We've got a customer with a powered hull cleaner who needs a planetary gearbox between the motor and the brush, and we'd sell the same unit as a spare. About 3,000 a year. The motor does up to 6,000 rpm and the brush wants 60 rpm, within 5 percent, in both directions. Reckon on 10 N m continuous at the output, short peaks of 20 N m, and 150 N sideways anywhere on the shaft. It should last 1,000 hours on its first grease. The tool's casing keeps the water out, but spares will sit in damp stores.

Room is tight: 50 mm across at most, 62 mm at most from the mounting face to the motor's face, and 0.7 kg at most without the motor. The tool has a flat bulkhead with a 26 mm pilot hole, its edge chamfered 0.5 mm, and four M4 screws on a 35 mm circle. The brush hub has a 10 mm bore and takes a 4 x 4 mm key in a 20 mm seat, open at the shaft's end. The shaft must reach 27 mm past the mounting face. The motor is a 775 frame: 42 mm across, 17.5 mm boss, two M4 holes 29 mm apart, plain 5 mm shaft ending 17 mm from its face. It stalls at about 1 N m.

We ship without the motor. Service people fit and change it at a bench, and the gears mustn't fall out when they do. Whatever goes on the motor's shaft comes in the box. We're a small drive maker with turning, milling, gear cutting and grinding, and the usual subcontractors for castings, forgings, mouldings, powder parts, sheet work, heat treatment and coatings.

The designer's answer:

**What the brush and the motor ask for**

The reduction is 100:1, within 5 percent. Three loads size the unit:

- Peak torque is 20 N m. The fixed ring passes almost all of it to the tool.
- Side load is 150 N, worst at the shaft's tip, 27 mm past the mounting face.
- At 10 N m and 60 rpm the output is 63 W. If efficiency is 70 percent, the input needs 10 / (100 x 0.7) = 0.14 N m and the heat is 63 x (1/0.7 - 1) = 27 W.

**Reaching 100:1 round a 5 mm motor shaft**

| Choice | Alternative at the brief's limits | Taken |
|---|---|---|
| Stages | Two: a 50 mm body leaves a ring of about 32.6 mm pitch circle. A sun bored 5 mm needs about 8 mm, so it gives 5:1. The next stage needs 20:1, a sun of 1.7 mm | Three |
| Case | Aluminium with a steel ring insert: fits at 50 mm, but adds a joint that must hold 20 N m | Ring teeth cut in a steel housing |
| Case screws | From behind, clear of the 42 mm motor: 2 x (21 + 7 mm head) = 56 mm body | From the front, heads sunk |
| Bearings | Centres 13 mm apart: front load 470 N, but the body grows to the full 62 mm | 7 mm apart, 750 N |

All stages share a 46-tooth ring of module 0.6. The suns have 17, 11 and 11 teeth, so the ratio is (1 + 46/17) x (1 + 46/11)² = 99.5. Sun plus ring teeth, 63 and 57, divide by three, so three planets space evenly.

The planets have 14, 17 and 17 teeth, half a tooth under the nominal size. This makes room for a profile shift of +0.5 on the suns. An 11-tooth gear needs about +0.35 to escape undercut.

The body is 45 mm across. At 50 mm it would gain 373 mm² x 56 mm of steel, 0.16 kg, and pass 0.7 kg.

**Torque grows fivefold a stage**

The first two stages have planets 5 mm wide on 3 mm pins; the third has 9 mm on 5 mm pins. With 9 mm planets everywhere the body would be 64 mm long.

At 20 N m each third-stage pin carries 20,000 / (3 x 8.7) = 766 N at up to 4.75 mm from its carrier. That bends a 5 mm pin to about 300 MPa; a 3 mm pin would see 1,370 MPa.

The third planets' flank stress is estimated at 1,380 MPa at 10 N m. Sintered steel stands 800 to 1,000 MPa, so these planets are case-hardened steel.

The two intermediate carriers have no bearings. They float on their meshes with 0.2 mm to the ring's tooth tips, which shares load among the planets. Loose hard washers cover their pin holes where the next planets rub.

**Holding the shaft and the ring**

The third carrier and the shaft are one piece. A separate disc on a 10 mm seat would leave 1.2 mm beside the pin holes.

Two 10 x 22 x 6 bearings sit either side of a 1 mm rib in the flange. A tip load of 150 N puts 150 x 35/7 = 750 N on the front one. With a capacity of about 2.7 kN, that gives (2,700/750)³ = 47 million turns, or 13,000 hours at 60 rpm.

Four M4 screws clamp flange, housing and rear plate. At 2.5 N m they give about 3.1 kN each, and friction holds 4 x 3,100 x 0.1 x 18.6 mm = 23 N m. That is thin, so two 2.5 mm spring pins key the housing to the flange. Alone they would see 20,000 / (2 x 18.6) = 540 N each, against about 2,200 N.

**Changing the motor without losing the gears**

The motor screws to the rear plate from inside, so the plate must come off. A washer with spring fingers snaps into the housing and keeps the gears in. The spring pins keep the flange on.

The input sun is pressed on the motor's shaft, 10 mm from its face, and passes through the washer's 12.6 mm hole. The plate's 5 mm spigot follows it into the housing, and centres the sun just as it reaches the planets.

**Pieces and processes at 3,000 a year**

| Piece | Material | Process and what it asks |
|---|---|---|
| Ring housing | 42CrMo4, pre-toughened | Turned from tube, drilled, broached, nickel plated outside; teeth run right through |
| Front flange, rear plate | 11SMnPb30 | Turned, drilled, tapped, zinc plated; fits masked |
| Output shaft | 42CrMo4 | Turned from 28 mm bar, milled, reamed, ground; relief beside the journal |
| Three suns, third planets | 16MnCr5 | Turned, hobbed, case hardened, then ground or honed; chamfered tooth ends |
| First and second planets, 9,000 of each | Sintered steel | Pressed, hardened, honed, oil soaked; teeth set back from the hub |
| Two carriers | 42CrMo4 | Turned, reamed, broached; through profile |
| Thrust and stage washers | Spring steel strip | Laser cut, tumbled; stock thickness, loose fits |
| Label | PET film | Die cut; round corners |

Bought: 6900 ZZ C3 bearings, spacer, shim, circlip, dowel pins, spring pins, M4 x 50 screws, and 5 g of EP lithium grease.

**Building from the output end**

1. Press the rear bearing into the flange.
2. Press the pins into the shaft's disc. Press the shaft through the bearing, with a 14 mm sleeve through the empty front seat backing its inner ring.
3. Add the spacer, front bearing, shim and circlip.
4. Drive in the spring pins and seat the housing.
5. Load greased planets and carriers, third stage first. Each intermediate carrier already has its pins, sun and washer.
6. Snap in the thrust washer, then fit the rear plate, screws and label.
7. Pack the input sun with the unit.

**Against the brief**

| Target | Verdict |
|---|---|
| 60 rpm within 5 percent, both ways | Met: 60.3 rpm either way |
| 10 N m continuous, 20 N m peaks | To be tested: third-stage flanks at 1,380 MPa against about 1,500 at 10 N m. At 20 N m they see 1,380 x √2 = 1,950 MPa: the limit for short peaks must be worked out, or the teeth widened |
| 150 N on the shaft | Bearing life met by calculation, at the tip; how far the shaft then tilts the third planets' teeth is to be tested |
| 1,000 hours on first grease | To be tested: ring flanks at an estimated 810 MPa against about 900 |
| 50 mm across | Met: 45.1 mm over the label |
| 62 mm long | Met: 56 mm |
| 0.7 kg | Met: about 0.6 kg |
| Tool, hub and motor interfaces | Met at nominal sizes; the 26 mm boss needs a minus tolerance to enter the tool's hole |
| Gears stay in at a motor change | Washer and spring pins hold them; the grip of both is to be tested |
| Damp stores | To be tested: the case is plated, but the shaft's end, the rear plate's masked pilot hole and the loose input sun are bare steel and must be packed oiled, like the front bearing; the open motor hole and the two screw holes beside it need a cap, not drawn so far |

Trade-offs:

- The second stage's sintered planets run at an estimated 800 MPa, the low end of their limit, and at 800 x √2 = 1,130 MPa at the peak, above it. The supplier must show that their grade stands both, or they must be case-hardened steel too.
- The least contact ratio is about 1.23.
- A stalled motor would give about 1 x 99.5 x 0.7 = 70 N m, so the tool must limit its current. The customer has yet to agree a limit of 20 / (99.5 x 0.7) = 0.29 N m at the motor.
- Nothing keys the flange to the tool. With the tool's four screws at 2.5 N m, friction holds 4 x 3,100 x 0.1 x 17.5 mm = 22 N m, which is thin at the 20 N m peak. This stays open: the customer must be asked for a dowel hole in the bulkhead, to match a pin that isn't in the model yet.
- The bulkhead must carry away most of the heat. Whether it can isn't known: the customer must say what it takes, and the grease's temperature be worked out before release.
- There is no shaft seal beyond the bearing shields.
- The gearbox must come off the tool for a motor change, and a motor shaft longer than 17.5 mm must be cut.
- The input sun stops short of the first carrier and meshes over about 4.2 mm.

design.py (build123d, millimetres) builds the pieces and their assembly, and ends with product, the parts list, where each made piece names the folder of its shop programs. Its other words: bodies: what moves as one, the first standing still; joins: how the copies of a body hold; joints: a tree, each at 0 in the pose drawn; flexible: thin and springy; couples: gears, screws, belts and cables; order: each copy with the way it comes from, and how far; show: about six seconds of the product at work; stands: false if it is held, hung or bolted down; mounted: what a wall, door or bench holds; hosted: borne by the machine named in part_of; planet: wheels on a carrier; part_of: the larger machine; yearly: how many are made in a year; spec: the ratings, loads, sizes and flows of such a product.

FILE: design.py
"""Planetary gearhead, 45 mm, three stages, 99.5:1. Each piece is built along its own z, output end up."""
from math import acos, cos, degrees, pi, prod, radians, sin, tan

from build123d import *


# Case
BODY_D = 45
FLANGE_L, HOUSING_L, PLATE_L = 8.5, 41.5, 6
EDGE, BREAK = 0.5, 0.2  # chamfers on outer edges and on small ones
BOSS_D, BOSS_H, BOSS_ROOT_R, BOSS_FLAT = 26, 2, 0.4, 12.2
SCREWS, SCREW_PCD = 4, 36
M4, M4_PITCH, CBORE_D, CBORE_DEPTH = 4, 0.7, 7.5, 5
MOUNT_PCD, MOUNT_ANGLE, MOUNT_SINK_D = 35, 45, 5.6  # four M4 holes for the tool's screws
SCREW_L, M4_CLEAR = 50, 4.3  # the case screws run through into the rear plate, whose back the motor covers
RECESS_D, SPIGOT_D = 29.5, 29.46  # spigots centre the end pieces on the ring
FRONT_SPIGOT_L, REAR_SPIGOT_L, SPIGOT_GAP = 2.5, 5, 0.2  # the rear one guides the motor's pinion into mesh
DOWEL_D, DOWEL_L, DOWEL_ANGLE = 2.5, 8, 25  # two ISO 8752 spring pins key the ring to the flange
DOWEL_PCD = (BODY_D + RECESS_D) / 2  # in the middle of the housing's wall
DOWEL_HOLE_L = 5  # in the housing; the pins bottom in the flange
LABEL_W, LABEL_T, LABEL_R, LABEL_AT = 15, 0.1, 1.5, 29
LABEL_L = 50

# Input: a 775 motor, 42 across, whose shaft ends 17 from its face (17.5 at most).
# The rear plate comes off to take it; the thrust washer keeps the gears in, and the spring pins keep the flange on.
MOTOR_PILOT_D, MOTOR_PCD, MOTOR_SHAFT_D = 17.52, 29, 5  # the pilot takes the motor's 17.5 boss
MOTOR_CBORE_DEPTH = 4.2  # sinks the motor's two ISO 4762 M4x6 below the joint face
PINION_AT, PINION_PRESS, PINION_LEAD = 10, 0.015, 0.4  # the input sun is pressed on the shaft, 10 from the motor's face
WASHER_D, WASHER_HOLE_D, WASHER_T = 29.3, 12.6, 0.5  # the input sun passes through the hole
FINGERS, FINGER_W, FINGER_ANGLE, FINGER_SLOT = 3, 1, 80, 0.6  # spring fingers on the washer's rim
BARB_H, BARB_W, BARB_ANGLE = 0.4, 2, 4  # at their tips
CATCH_D, CATCH_W = 30.3, 0.9  # the groove in the housing that they snap into

# Output
BEARING_BORE, BEARING_D, BEARING_W, BEARING_R = 10, 22, 6, 0.3  # ISO 15 bearing 6900
SEAT_D, JOURNAL_D = BEARING_D - 0.005, BEARING_BORE + 0.005  # K7 and k5
RIB_D, RIB_W = 14.6, 1  # shoulder between the outer rings; its bore passes the spacer and a 14 mm press sleeve
SHAFT_D, SHAFT_OUT = 9.99, 25  # 10 h7, which slides through the bearings
KEY_W, KEY_DEPTH, KEY_L, KEY_CHAMFER = 4, 2.5, 20, 0.5  # seat for a DIN 6885 key 4 x 4
GROOVE_D, GROOVE_W, CLIP_T = 9.6, 1.1, 1  # DIN 471 circlip 10 x 1
SHIM_D, SHIM_BORE, SHIM_T = 14, 10.1, 0.3  # the shim fills the gap between bearing and circlip
COLLAR_D = 12  # on the shaft, for the inner bearing

# Gear train; three values in brackets are the three stages, from the motor on
MODULE, PRESSURE_ANGLE = 0.6, 20
RING_TEETH, RING_BORE = 46, 27
SUN_TEETH, PLANET_TEETH = (17, 11, 11), (14, 17, 17)
SUN_SHIFT, PLANET_SHIFT = 0.5, 0.05  # profile shifts; the ring has the planets'
SUN_TOPPING = 0.15  # modules off the suns' tips, which leaves lands of 0.25 or more
THINNING, PLANET_THINNING = 0.04, 0.08  # off the teeth of suns and ring, and of the planets, for backlash
TOOTH_CHAMFER, HUB_STEP = 0.3, 0.2  # at the ends of hobbed teeth; sintered ones stand back from their hub
PLANETS, PLANET_W, CARRIER_T = 3, (5, 5, 9), (3.5, 3.5, 5.5)
PIN_D, PIN_L, PIN_PLAY = (3, 3, 5), (8, 8, 14), 0.04  # ISO 8734 dowel pins
PIN_OVER = (0.005, 0.005, 0.008)  # the middle of their tolerance m6
PIN_SHORT = 0.1  # pins are pressed to a height this much under the planet's width, and end inside the carrier
CARRIER_D, STAGE_PLAY = 26.6, 0.25
STAGE_WASHER_D, STAGE_WASHER_HOLE_D, STAGE_WASHER_T = 26, 8.4, 0.3  # between a carrier and the next planets
SPLINE_MAJOR, SPLINE_MINOR, SPLINE_LEAD = 7, 6.3, 0.3  # a sun's stub of shortened teeth in its carrier
SPLINE_PILOT, SPLINE_MOUTH = 6.2, 7.2  # the carrier's hole before broaching, and its countersink
STUB_L = (0, 2.5, 3.5)  # the second sun's stub leaves room for the motor's shaft
PIN_PRESS, TIP_PRESS, FLANK_PRESS = 0.01, 0.02, 0.01  # pin holes under nominal; interference on spline tips and flanks
SUN_W = (6, *(w + STAGE_WASHER_T for w in PLANET_W[1:]))
SUN_D = [MODULE * (z + 2 + 2 * SUN_SHIFT - 2 * SUN_TOPPING) for z in SUN_TEETH]
ORBIT_R = [MODULE * (RING_TEETH - z) / 2 for z in PLANET_TEETH]
STAGE_RATIO = [1 + RING_TEETH / z for z in SUN_TEETH]
RATIO = prod(STAGE_RATIO)

# Places along the axis, from the mounting face toward the output
FRONT_RECESS_L = FRONT_SPIGOT_L + SPIGOT_GAP
REAR_RECESS_L = REAR_SPIGOT_L + WASHER_T + SPIGOT_GAP
SPIGOT_Z = -FLANGE_L - FRONT_SPIGOT_L
HOUSING_Z = -FLANGE_L - HOUSING_L
MOTOR_Z = HOUSING_Z - PLATE_L
WASHER_Z = HOUSING_Z + REAR_SPIGOT_L
FLOOR_Z = [WASHER_Z + WASHER_T + sum(PLANET_W[:k] + CARRIER_T[:k]) + k * (STAGE_PLAY + STAGE_WASHER_T) for k in range(3)]
CARRIER_Z = [z + w + STAGE_PLAY for z, w in zip(FLOOR_Z, PLANET_W)]
CARRIER_FRONT_Z = [z + t for z, t in zip(CARRIER_Z, CARRIER_T)]
BEARING_Z = (BOSS_H - BEARING_W, BOSS_H - 2 * BEARING_W - RIB_W)
GROOVE_Z = BOSS_H + SHIM_T
TIP_Z = BOSS_H + SHAFT_OUT

CASE_ANGLE, KEY_ANGLE, CLIP_ANGLE, SHIELD_ANGLE = 53, 90, 206, 35

UP = (Align.CENTER, Align.CENTER, Align.MIN)


def polar(r, angle):
    return r * cos(angle), r * sin(angle)


def tip_d(teeth, shift):
    return MODULE * (teeth + 2 + 2 * shift)


def root_d(teeth, shift):
    return tip_d(teeth, shift) - 4.5 * MODULE


def toothed(teeth, shift, thinning=THINNING, inner_d=None, outer_d=None):
    """Involute teeth with round roots, the first on +x."""
    alpha = radians(PRESSURE_ANGLE)
    base_r = MODULE * teeth / 2 * cos(alpha)
    root_r = (inner_d or root_d(teeth, shift)) / 2
    tip_r = (outer_d or tip_d(teeth, shift)) / 2
    foot_r = max(base_r, root_r)
    half = (pi / 2 + 2 * shift * tan(alpha) - thinning / MODULE) / teeth + tan(alpha) - alpha
    radii = [foot_r + (tip_r - foot_r) * (i / 5) ** 1.5 for i in range(6)]
    flank = [(r, half - tan(acos(base_r / r)) + acos(base_r / r)) for r in radii]
    pitch = 2 * pi / teeth
    with BuildSketch(mode=Mode.PRIVATE) as outline:
        with BuildLine():
            for mid in (k * pitch for k in range(teeth)):
                rising = Spline([polar(r, mid - a) for r, a in flank])
                falling = Spline([polar(r, mid + a) for r, a in reversed(flank)])
                ThreePointArc(rising @ 1, polar(tip_r, mid), falling @ 0)
                ThreePointArc(falling @ 1, polar(root_r, mid + pitch / 2), polar(foot_r, mid + pitch - flank[0][1]))
        make_face()
    return outline.sketch


def ring_teeth():
    return toothed(RING_TEETH, PLANET_SHIFT, -THINNING, RING_BORE, tip_d(RING_TEETH, PLANET_SHIFT) + MODULE / 2)


def spline_hole():
    return toothed(SUN_TEETH[1], SUN_SHIFT, THINNING + FLANK_PRESS, SPLINE_MINOR, SPLINE_MAJOR)


def end_relief(d, depth, *heights):
    """Rings that take the ends of a gear's teeth down by depth outside the diameter d, with a 45 degree slope inside it."""
    r = d / 2
    with BuildPart(mode=Mode.PRIVATE) as rings:
        with BuildSketch(Plane.XZ):
            with Locations(*[(0, z) for z in heights]):
                Polygon((r - depth, 0), (r, -depth), (d, -depth), (d, depth), (r, depth), align=None)
        revolve(axis=Axis.Z)
    return rings.part


def planet_relief(stage):
    """The first two stages' planets are sintered, the third's are hobbed."""
    if stage < 2:
        return end_relief(root_d(PLANET_TEETH[stage], PLANET_SHIFT) - HUB_STEP, HUB_STEP, 0, PLANET_W[stage])
    return end_relief(tip_d(PLANET_TEETH[stage], PLANET_SHIFT), TOOTH_CHAMFER, 0, PLANET_W[stage])


def rims(part, d, *heights):
    """The circular edges of diameter d at the given heights."""
    return [e for e in part.edges().filter_by(GeomType.CIRCLE)
            if abs(2 * e.radius - d) < 1e-3 and any(abs(e.arc_center.Z - z) < 1e-3 for z in heights)]


def make_front_flange():
    """Origin on the mounting face; the boss's flat faces the screw on +x."""
    with BuildPart() as flange:
        with BuildSketch():
            Circle(BODY_D / 2)
        extrude(amount=-FLANGE_L)
        Cylinder(BOSS_D / 2, BOSS_H, align=UP)
        with Locations((0, 0, SPIGOT_Z)):
            Cylinder(SPIGOT_D / 2, FRONT_SPIGOT_L, align=UP)
        Hole(RIB_D / 2)
        with Locations(*[(0, 0, z) for z in BEARING_Z]):
            Cylinder(SEAT_D / 2, BEARING_W, align=UP, mode=Mode.SUBTRACT)
        chamfer(rims(flange, BODY_D, 0), EDGE)
        chamfer(rims(flange, BODY_D, -FLANGE_L) + rims(flange, SPIGOT_D, SPIGOT_Z), BREAK)
        chamfer(rims(flange, BOSS_D, BOSS_H) + rims(flange, SEAT_D, BOSS_H, SPIGOT_Z), BREAK)
        fillet(rims(flange, BOSS_D, 0), BOSS_ROOT_R)
        with Locations((BOSS_FLAT + BOSS_D / 2, 0)):
            Box(BOSS_D, BOSS_D, BOSS_H, align=UP, mode=Mode.SUBTRACT)
        with PolarLocations(SCREW_PCD / 2, SCREWS):
            CounterBoreHole(M4_CLEAR / 2, CBORE_D / 2, CBORE_DEPTH)
        chamfer(rims(flange, CBORE_D, 0), BREAK)
        with PolarLocations(MOUNT_PCD / 2, SCREWS, MOUNT_ANGLE):
            CounterSinkHole(M4 / 2, MOUNT_SINK_D / 2, counter_sink_angle=90)
        with Locations((0, 0, -FLANGE_L)), PolarLocations(DOWEL_PCD / 2, 2, DOWEL_ANGLE):
            Cylinder(DOWEL_D / 2, DOWEL_L / 2, align=UP, mode=Mode.SUBTRACT)
    return flange.part


def make_ring_housing():
    """Origin on the rear face."""
    with BuildPart() as housing:
        Cylinder(BODY_D / 2, HOUSING_L, align=UP)
        Cylinder(RECESS_D / 2, REAR_RECESS_L, align=UP, mode=Mode.SUBTRACT)
        with Locations((0, 0, HOUSING_L)):
            Hole(RECESS_D / 2, FRONT_RECESS_L)
        with Locations((0, 0, REAR_RECESS_L - CATCH_W)):
            Cylinder(CATCH_D / 2, CATCH_W, align=UP, mode=Mode.SUBTRACT)
        chamfer(rims(housing, BODY_D, 0, HOUSING_L) + rims(housing, RECESS_D, HOUSING_L), BREAK)
        chamfer(rims(housing, RECESS_D, 0), EDGE)  # leads the washer's barbs in
        extrude(ring_teeth(), HOUSING_L, mode=Mode.SUBTRACT)
        with PolarLocations(SCREW_PCD / 2, SCREWS):
            Hole(M4_CLEAR / 2)
        with Locations((0, 0, HOUSING_L)), PolarLocations(DOWEL_PCD / 2, 2, DOWEL_ANGLE):
            Hole(DOWEL_D / 2, DOWEL_HOLE_L)
    return housing.part


def make_rear_plate():
    """Origin on the face that meets the housing."""
    with BuildPart() as plate:
        with BuildSketch():
            Circle(BODY_D / 2)
        extrude(amount=-PLATE_L)
        Cylinder(SPIGOT_D / 2, REAR_SPIGOT_L, align=UP)
        Hole(MOTOR_PILOT_D / 2)
        chamfer(rims(plate, BODY_D, 0), EDGE)
        chamfer(rims(plate, BODY_D, -PLATE_L) + rims(plate, SPIGOT_D, REAR_SPIGOT_L), BREAK)
        chamfer(rims(plate, MOTOR_PILOT_D, REAR_SPIGOT_L, -PLATE_L), BREAK)
        with PolarLocations(SCREW_PCD / 2, SCREWS):
            Hole(M4 / 2)
        with Locations((0, 0, REAR_SPIGOT_L)), PolarLocations(MOTOR_PCD / 2, 2, MOUNT_ANGLE):
            CounterBoreHole(M4_CLEAR / 2, CBORE_D / 2, REAR_SPIGOT_L + MOTOR_CBORE_DEPTH)  # motor screws, from inside
    return plate.part


def make_output_shaft():
    """In one piece with the third stage's carrier. Origin level with the mounting face; keyway on +x."""
    steps = [(CARRIER_D, CARRIER_Z[2]), (COLLAR_D, CARRIER_FRONT_Z[2]),
             (GROOVE_D, BEARING_Z[1]),  # grinding relief
             (JOURNAL_D, BEARING_Z[1] + GROOVE_W), (GROOVE_D, GROOVE_Z), (SHAFT_D, GROOVE_Z + GROOVE_W), (0, TIP_Z)]
    with BuildPart() as shaft:
        with BuildSketch(Plane.XZ):
            for (d, z), (_, end) in zip(steps, steps[1:]):
                with Locations((0, z)):
                    Rectangle(d / 2, end - z, align=Align.MIN)
        revolve(axis=Axis.Z)
        chamfer(rims(shaft, SHAFT_D, TIP_Z), EDGE)
        chamfer(rims(shaft, CARRIER_D, CARRIER_Z[2], CARRIER_FRONT_Z[2]), BREAK)
        with PolarLocations(ORBIT_R[2], PLANETS):
            Hole((PIN_D[2] - PIN_PRESS) / 2)
        for depth, taper in ((KEY_DEPTH, 0), (KEY_CHAMFER, -45)):
            with BuildSketch(Plane.YZ.offset(SHAFT_D / 2 - depth)):
                with Locations((0, TIP_Z)):
                    SlotOverall(2 * KEY_L, KEY_W, rotation=90)
            extrude(amount=KEY_DEPTH, taper=taper, mode=Mode.SUBTRACT)
    return shaft.part


def make_input_sun():
    """The motor's pinion. Origin on the face toward the motor."""
    bore = MOTOR_SHAFT_D - PINION_PRESS
    with BuildPart() as sun:
        extrude(toothed(SUN_TEETH[0], SUN_SHIFT, outer_d=SUN_D[0]), SUN_W[0])
        add(end_relief(SUN_D[0], TOOTH_CHAMFER, 0, SUN_W[0]), mode=Mode.SUBTRACT)
        Hole(bore / 2)
        chamfer(rims(sun, bore, 0), PINION_LEAD)
    return sun.part


def make_sun(stage):
    """Origin on the shoulder that meets the carrier behind it."""
    stub_r, stub_l = (SPLINE_MAJOR + TIP_PRESS) / 2, STUB_L[stage]
    with BuildPart() as sun:
        with BuildSketch(Plane.XY.offset(-stub_l)):
            add(toothed(SUN_TEETH[stage], SUN_SHIFT, outer_d=SUN_D[stage]))
        extrude(amount=stub_l + SUN_W[stage])
        with BuildSketch(Plane.XZ):
            Polygon((stub_r, 0), (stub_r, SPLINE_LEAD - stub_l), (stub_r - SPLINE_LEAD, -stub_l),
                    (2 * stub_r, -stub_l), (2 * stub_r, 0), align=None)
        revolve(axis=Axis.Z, mode=Mode.SUBTRACT)
        add(end_relief(SUN_D[stage], TOOTH_CHAMFER, SUN_W[stage]), mode=Mode.SUBTRACT)
    return sun.part


def make_planet(stage):
    with BuildPart() as planet:
        extrude(toothed(PLANET_TEETH[stage], PLANET_SHIFT, PLANET_THINNING), PLANET_W[stage])
        add(planet_relief(stage), mode=Mode.SUBTRACT)
        Hole((PIN_D[stage] + PIN_PLAY) / 2)
    return planet.part


def make_carrier(stage):
    """Origin on the face toward its planets."""
    with BuildPart() as carrier:
        Cylinder(CARRIER_D / 2, CARRIER_T[stage], align=UP)
        chamfer(carrier.edges().filter_by(GeomType.CIRCLE), BREAK)
        with Locations((0, 0, CARRIER_T[stage])):
            CounterSinkHole(SPLINE_PILOT / 2, SPLINE_MOUTH / 2, counter_sink_angle=90)
        extrude(spline_hole(), CARRIER_T[stage], mode=Mode.SUBTRACT)
        with PolarLocations(ORBIT_R[stage], PLANETS):
            Hole((PIN_D[stage] - PIN_PRESS) / 2)
    return carrier.part


def make_thrust_washer():
    """Snaps into the housing and keeps the gears in while the rear plate is off."""
    slot_r = (WASHER_D - FINGER_SLOT) / 2 - FINGER_W
    with BuildPart() as washer:
        with BuildSketch():
            Circle(WASHER_D / 2)
            with PolarLocations(WASHER_D / 2, FINGERS, BARB_ANGLE):
                Rectangle(2 * BARB_H, BARB_W)
            with PolarLocations(0, FINGERS):
                SlotArc(Edge.make_circle(slot_r, end_angle=FINGER_ANGLE), FINGER_SLOT, mode=Mode.SUBTRACT)
            with PolarLocations(slot_r, FINGERS):
                Rectangle(2 * FINGER_W, FINGER_SLOT, align=(Align.MIN, Align.CENTER), mode=Mode.SUBTRACT)
        extrude(amount=WASHER_T)
        Hole(WASHER_HOLE_D / 2)
    return washer.part


def make_stage_washer():
    with BuildPart() as washer:
        Cylinder(STAGE_WASHER_D / 2, STAGE_WASHER_T, align=UP)
        Hole(STAGE_WASHER_HOLE_D / 2)
    return washer.part


def make_label():
    """Wrapped round the z axis, its middle on +x."""
    r = BODY_D / 2
    wrap = degrees(LABEL_L / (r + LABEL_T / 2))
    with BuildPart() as label:
        with BuildSketch(Plane.XZ.rotated((0, 0, -wrap / 2))):
            with Locations((r + LABEL_T / 2, 0)):
                Rectangle(LABEL_T, LABEL_W)
        revolve(axis=Axis.Z, revolution_arc=wrap)
        fillet(label.edges().sort_by(SortBy.LENGTH)[:4], LABEL_R)
    return label.part


def make_bearing_outer():
    """Outer ring, balls and both slit-rimmed shields as one solid"""
    lip_r, dish_r, rim_r, ring_r, mid = 7, 8.6, 9.1, 10, BEARING_W / 2
    sunk, trough, slits, slit_w = 0.2, 0.6, 9, 0.2
    with BuildPart() as ring:
        with BuildSketch(Plane.XZ):
            Polygon((lip_r, mid), (lip_r, sunk), (dish_r, sunk), (rim_r, trough), (rim_r + sunk, sunk), (ring_r - sunk, sunk),
                    (ring_r, trough), (ring_r, 0), (BEARING_D / 2, 0), (BEARING_D / 2, mid), align=None)
        revolve(axis=Axis.Z)
        fillet(rims(ring, BEARING_D, 0), BEARING_R)
        with PolarLocations((rim_r + ring_r) / 2, slits):
            Box(ring_r - rim_r - sunk, slit_w, trough, align=UP, mode=Mode.SUBTRACT)
        mirror(about=Plane.XY.offset(mid))
    return ring.part


def make_bearing_inner():
    land_d = 13.8
    with BuildPart() as ring:
        Cylinder(land_d / 2, BEARING_W, align=UP)
        Hole(BEARING_BORE / 2)
        fillet(rims(ring, BEARING_BORE, 0, BEARING_W), BEARING_R)
    return ring.part


def make_circlip():
    """Lugs toward +x."""
    outer_r, offset, gap = 6.3, 0.3, 2
    eye_d, eye_at, eye_angle, lug_r, blend_r = 1.5, 6.4, 24, 1.6, 4
    with BuildPart() as clip:
        with BuildSketch() as plan:
            with Locations((-offset, 0)):
                Circle(outer_r)
            with PolarLocations(eye_at, 2, -eye_angle, 4 * eye_angle):
                Circle(lug_r)
            fillet([v for v in plan.vertices() if abs(v.Y) > gap + lug_r], blend_r)
            Circle(GROOVE_D / 2, mode=Mode.SUBTRACT)
            Rectangle(2 * outer_r, gap, align=(Align.MIN, Align.CENTER), mode=Mode.SUBTRACT)
            with PolarLocations(eye_at, 2, -eye_angle, 4 * eye_angle):
                Circle(eye_d / 2, mode=Mode.SUBTRACT)
        extrude(amount=CLIP_T)
    return clip.part


def make_shim(thickness):
    with BuildPart() as shim:
        Cylinder(SHIM_D / 2, thickness, align=UP)
        Hole(SHIM_BORE / 2)
    return shim.part


def make_pin(stage):
    with BuildPart() as pin:
        Cylinder((PIN_D[stage] + PIN_OVER[stage]) / 2, PIN_L[stage], align=UP)
        chamfer(pin.edges().filter_by(GeomType.CIRCLE), PIN_D[stage] / 10)
    return pin.part


def make_spring_pin():
    wall, slit, lead = 0.5, 0.3, 0.3
    with BuildPart() as pin:
        Cylinder(DOWEL_D / 2, DOWEL_L, align=UP)
        chamfer(pin.edges().filter_by(GeomType.CIRCLE), lead)
        Hole(DOWEL_D / 2 - wall)
        Box(DOWEL_D, slit, DOWEL_L, align=(Align.MIN, Align.CENTER, Align.MIN), mode=Mode.SUBTRACT)
    return pin.part


def make_case_screw():
    head_d, head_h, socket_af, socket_depth, mouth_d = 7, 4, 3, 2.2, 3.7
    with BuildPart() as screw:
        Cylinder(head_d / 2, head_h, align=UP)
        with Locations((0, 0, -SCREW_L)):
            Cylinder(M4 / 2, SCREW_L, align=UP)
        chamfer(rims(screw, head_d, head_h) + rims(screw, M4, -SCREW_L), M4 / 10)
        with BuildSketch(Plane.XY.offset(head_h)):
            RegularPolygon(socket_af / 2, 6, major_radius=False)
        extrude(amount=-socket_depth, mode=Mode.SUBTRACT)
        with Locations((0, 0, head_h)):
            CounterSinkHole(socket_af / 3, mouth_d / 2, socket_depth, counter_sink_angle=120)
    return screw.part


def at(z, angle=0, r=0, spin=0):
    return Pos(0, 0, BODY_D / 2) * Rot(X=90) * Rot(Z=angle) * Pos(r, 0, z) * Rot(Z=spin)


def sun_angle(stage, carrier):
    """The angle at which a stage's sun meshes, from its carrier's angle."""
    return carrier + (180 * (PLANET_TEETH[stage] + 1) + (carrier - CASE_ANGLE) * RING_TEETH) % 360 / SUN_TEETH[stage]


CARRIER_ANGLE = [sun_angle(1, sun_angle(2, KEY_ANGLE)), sun_angle(2, KEY_ANGLE), KEY_ANGLE]
PIN_ANGLES = [[first + k * 360 / PLANETS for k in range(PLANETS)] for first in CARRIER_ANGLE]


def planet_places(stage):
    z = FLOOR_Z[stage] + STAGE_PLAY / 2
    return [at(z, a, ORBIT_R[stage], (CASE_ANGLE - a) * RING_TEETH / PLANET_TEETH[stage]) for a in PIN_ANGLES[stage]]


def pin_places(stage):
    return [at(CARRIER_Z[stage] - PLANET_W[stage] + PIN_SHORT, a, ORBIT_R[stage]) for a in PIN_ANGLES[stage]]

if __name__ == "__main__":
    planets = [make_planet(stage) for stage in range(3)]
    pins = [make_pin(stage) for stage in range(3)]
    screw, spring_pin, stage_washer = make_case_screw(), make_spring_pin(), make_stage_washer()
    outer_ring, inner_ring = make_bearing_outer(), make_bearing_inner()
    assembly = Compound(children=[
        at(0, CASE_ANGLE) * make_front_flange(),  # Front flange-1
        at(HOUSING_Z, CASE_ANGLE) * make_ring_housing(),  # Ring housing-1
        at(HOUSING_Z, CASE_ANGLE) * make_rear_plate(),  # Rear plate-1
        *[at(-CBORE_DEPTH, CASE_ANGLE + k * 360 / SCREWS, SCREW_PCD / 2) * screw for k in range(SCREWS)],  # Case screw
        *[at(-FLANGE_L - DOWEL_L / 2, CASE_ANGLE + DOWEL_ANGLE + a, DOWEL_PCD / 2) * spring_pin for a in (0, 180)],  # Spring pin
        at(-LABEL_AT, KEY_ANGLE) * make_label(),  # Label-1
        *[at(z, SHIELD_ANGLE) * outer_ring for z in BEARING_Z],  # Bearing outer ring
        *[at(z) * inner_ring for z in BEARING_Z],  # Bearing inner ring
        at(BEARING_Z[0] - RIB_W) * make_shim(RIB_W),  # Bearing spacer-1
        at(0, KEY_ANGLE) * make_output_shaft(),  # Output shaft-1
        at(BOSS_H) * make_shim(SHIM_T),  # Shim-1
        at(GROOVE_Z + GROOVE_W - CLIP_T, CLIP_ANGLE) * make_circlip(),  # Circlip-1
        at(WASHER_Z, CASE_ANGLE) * make_thrust_washer(),  # Thrust washer-1
        at(MOTOR_Z + PINION_AT, sun_angle(0, CARRIER_ANGLE[0])) * make_input_sun(),  # Input sun-1
        *[place * planets[0] for place in planet_places(0)],  # First planet
        at(CARRIER_Z[0], CARRIER_ANGLE[0]) * make_carrier(0),  # First carrier-1
        at(CARRIER_FRONT_Z[0], CARRIER_ANGLE[0]) * make_sun(1),  # Second sun-1
        *[place * planets[1] for place in planet_places(1)],  # Second planet
        at(CARRIER_Z[1], CARRIER_ANGLE[1]) * make_carrier(1),  # Second carrier-1
        at(CARRIER_FRONT_Z[1], CARRIER_ANGLE[1]) * make_sun(2),  # Third sun-1
        *[place * planets[2] for place in planet_places(2)],  # Third planet
        *[at(z) * stage_washer for z in CARRIER_FRONT_Z[:2]],  # Stage washer
        *[place * pins[0] for place in pin_places(0)],  # First pin
        *[place * pins[1] for place in pin_places(1)],  # Second pin
        *[place * pins[2] for place in pin_places(2)],  # Third pin
    ])


def copies(name, count=PLANETS):
    return [f"{name}-{k + 1}" for k in range(count)]


STAGES = ("First", "Second", "Third")
SUNS = ("Input sun-1", "Second sun-1", "Third sun-1")
CARRIERS = ("First carrier-1", "Second carrier-1", "Output shaft-1")
SHAFTS = ("input", "first carrier", "second carrier", "output")
PINS = [copies(f"{stage} pin") for stage in STAGES]
WHEELS = [copies(f"{stage} planet") for stage in STAGES]
EACH_PLANET = [(s, k, WHEELS[s][k]) for s in range(3) for k in range(PLANETS)]
FRONT, REAR = [0, -1, 0], [0, 1, 0]


def made(material, finish, *names):
    return {name: {"folder": name.lower().replace(" ", "_"), "material": material, "finish": finish} for name in names}


def hinge(name, on, place):
    return {"name": name, "type": "hinge", "on": on, "moves": name, "at": list(place.position), "axis": FRONT}


def put(names, way, travel=60):
    return {"put": names, "from": way, "travel": travel}


product = {
    "name": "Planetary gearhead 45 mm, 99.5:1",
    "yearly": 3000,
    "part_of": "powered hull cleaner",
    "stands": False,
    "mounted": ["Front flange-1"],  # four M4 screws from the tool
    "pieces": {  # teeth and pins need 5 g of EP lithium grease, grade 2, which is not drawn
        **made("free-cutting steel 11SMnPb30", "zinc steel", "Front flange", "Rear plate"),
        **made("alloy steel 42CrMo4", "#d2c3ae nickel", "Ring housing"),
        **made("alloy steel 42CrMo4", "#a8988a steel", "Output shaft"),
        **made("case-hardening steel 16MnCr5", "steel", "Input sun", "Second sun", "Third sun", "Third planet"),
        **made("sintered steel", "steel", "First planet", "Second planet"),
        **made("alloy steel 42CrMo4", "steel", "First carrier", "Second carrier"),
        **made("spring steel", "steel", "Thrust washer", "Stage washer"),
        **made("PET", "white plastic", "Label"),  # self-adhesive film that bends as it is stuck on
        "Case screw": {"bought": f"ISO4762 M4x{SCREW_L}", "finish": "zinc steel"},  # class 8.8
        "Spring pin": {"bought": f"ISO 8752 spring pin {DOWEL_D} x {DOWEL_L}", "material": "spring steel", "finish": "blackened steel"},
        "Bearing outer ring": {"bought": "BEARING 6900", "finish": "#b3ab98 steel"},  # ordered as 6900 ZZ C3: shielded, with play for two press fits
        "Bearing inner ring": {"bought": "BEARING 6900", "finish": "steel"},
        "Circlip": {"bought": "DIN 471 circlip 10 x 1", "material": "spring steel", "finish": "blackened steel", "flexible": True},
        "Shim": {"bought": f"shim washer 10 x {SHIM_D} x {SHIM_T}", "material": "spring steel", "finish": "steel"},
        "Bearing spacer": {"bought": f"shim washer 10 x {SHIM_D} x {RIB_W}", "material": "spring steel", "finish": "steel"},
        **{f"{stage} pin": {"bought": f"ISO 8734 hardened dowel pin {d} x {length}", "material": "bearing steel 100Cr6", "finish": "steel"}
           for stage, d, length in zip(STAGES, PIN_D, PIN_L)},
    },
    "bodies": {
        "case": ["Front flange-1", "Ring housing-1", "Rear plate-1"],
        "input": [SUNS[0]],
        "first carrier": [CARRIERS[0], SUNS[1], *PINS[0], "Stage washer-1"],
        "second carrier": [CARRIERS[1], SUNS[2], *PINS[1], "Stage washer-2"],
        "output": [CARRIERS[2], *PINS[2], *copies("Bearing inner ring", 2), "Bearing spacer-1", "Shim-1", "Circlip-1"],
        **{wheel.lower(): [wheel] for _, _, wheel in EACH_PLANET},
    },
    "joins": [
        *[[PINS[s][k], CARRIERS[s], "press"] for s, k, _ in EACH_PLANET],
        *[[sun, carrier, "press"] for sun, carrier in zip(SUNS[1:], CARRIERS)],
        *[[ring, "Front flange-1", "press"] for ring in copies("Bearing outer ring", 2)],
        *[[ring, "Output shaft-1", "press"] for ring in copies("Bearing inner ring", 2)],
        *[[pin, piece, "press"] for pin in copies("Spring pin", 2) for piece in ("Front flange-1", "Ring housing-1")],
        ["Thrust washer-1", "Ring housing-1", "snap"],
        ["Circlip-1", "Output shaft-1", "snap"],
        ["Label-1", "Ring housing-1", "glue"],
    ],
    "joints": [
        {**hinge("input", "case", at(FLOOR_Z[0])), "hosted": True},  # on the shaft of the tool's motor
        *[hinge(SHAFTS[s + 1], "case", at(CARRIER_Z[s])) for s in range(2)],  # no axle: they float on their meshes
        hinge("output", "case", at(BEARING_Z[1])),
        *[hinge(wheel.lower(), SHAFTS[s + 1], planet_places(s)[k]) for s, k, wheel in EACH_PLANET],
    ],
    "couples": [  # every planet meshes with both its sun and the ring; one sun mesh a stage is named
        *[{"follows": SHAFTS[s + 1], "drive": SHAFTS[s], "ratio": 1 / STAGE_RATIO[s], "planet": True, "between": [WHEELS[s][0], SUNS[s]]}
          for s in range(3)],
        *[{"follows": wheel.lower(), "drive": SHAFTS[s + 1], "ratio": -RING_TEETH / PLANET_TEETH[s], "planet": True,
           "between": [wheel, "Ring housing-1"]} for s, _, wheel in EACH_PLANET],
    ],
    "order": [
        {"put": ["Front flange-1"]},
        put(["Bearing outer ring-2", "Bearing inner ring-2"], REAR),  # pressed by its outer ring
        {"group": "output", "steps": [{"put": [CARRIERS[2]]}, put(PINS[2], REAR)]},
        put(["@output"], REAR),  # a sleeve through the empty front seat backs the inner ring
        put(["Bearing spacer-1"], FRONT),
        put(["Bearing outer ring-1", "Bearing inner ring-1"], FRONT),  # pressed by both rings, with flange and carrier on a stepped anvil
        put(["Shim-1"], FRONT),
        put(["Circlip-1"], FRONT),
        put(copies("Spring pin", 2), REAR),
        put(["Ring housing-1"], REAR),
        put(WHEELS[2], REAR),
        {"group": "second", "steps": [{"put": [CARRIERS[1]]}, put(PINS[1], REAR), put([SUNS[2]], FRONT), put(["Stage washer-2"], FRONT)]},
        put(["@second"], REAR),
        put(WHEELS[1], REAR),
        {"group": "first", "steps": [{"put": [CARRIERS[0]]}, put(PINS[0], REAR), put([SUNS[1]], FRONT), put(["Stage washer-1"], FRONT)]},
        put(["@first"], REAR),
        put(WHEELS[0], REAR),
        put(["Thrust washer-1"], REAR),
        put(["Rear plate-1"], REAR),
        put(copies("Case screw", SCREWS), FRONT),  # 2.5 N m, without threadlocker: they come out again when a motor is fitted
        put(["Label-1"], [0, 0, 1]),
        put([SUNS[0]], REAR),  # packed with the gearhead; it enters on the motor's shaft, through the washer
    ],
    "show": [{"move": {"input": 360 * RATIO}, "seconds": 6, "steady": True}],
    "spec": {
        "size": [BODY_D, TIP_Z - MOTOR_Z, BODY_D],
        "grams": 600,
        "mates": [["Front flange-1", "M4"], ["Front flange-1", f"PCD {MOUNT_PCD}"], ["Rear plate-1", f"holes {MOTOR_PCD}"]],
        "loads": [{"joint": "output", "newton_metres": 20}, {"on": "Output shaft-1", "newtons": 150}],  # peak torque, side load
        "work": [{"drive": "input", "by": "motor", "out": "output", "travel": 360 / RATIO, "newtons": 10000, "rated": 140}],
    },
}
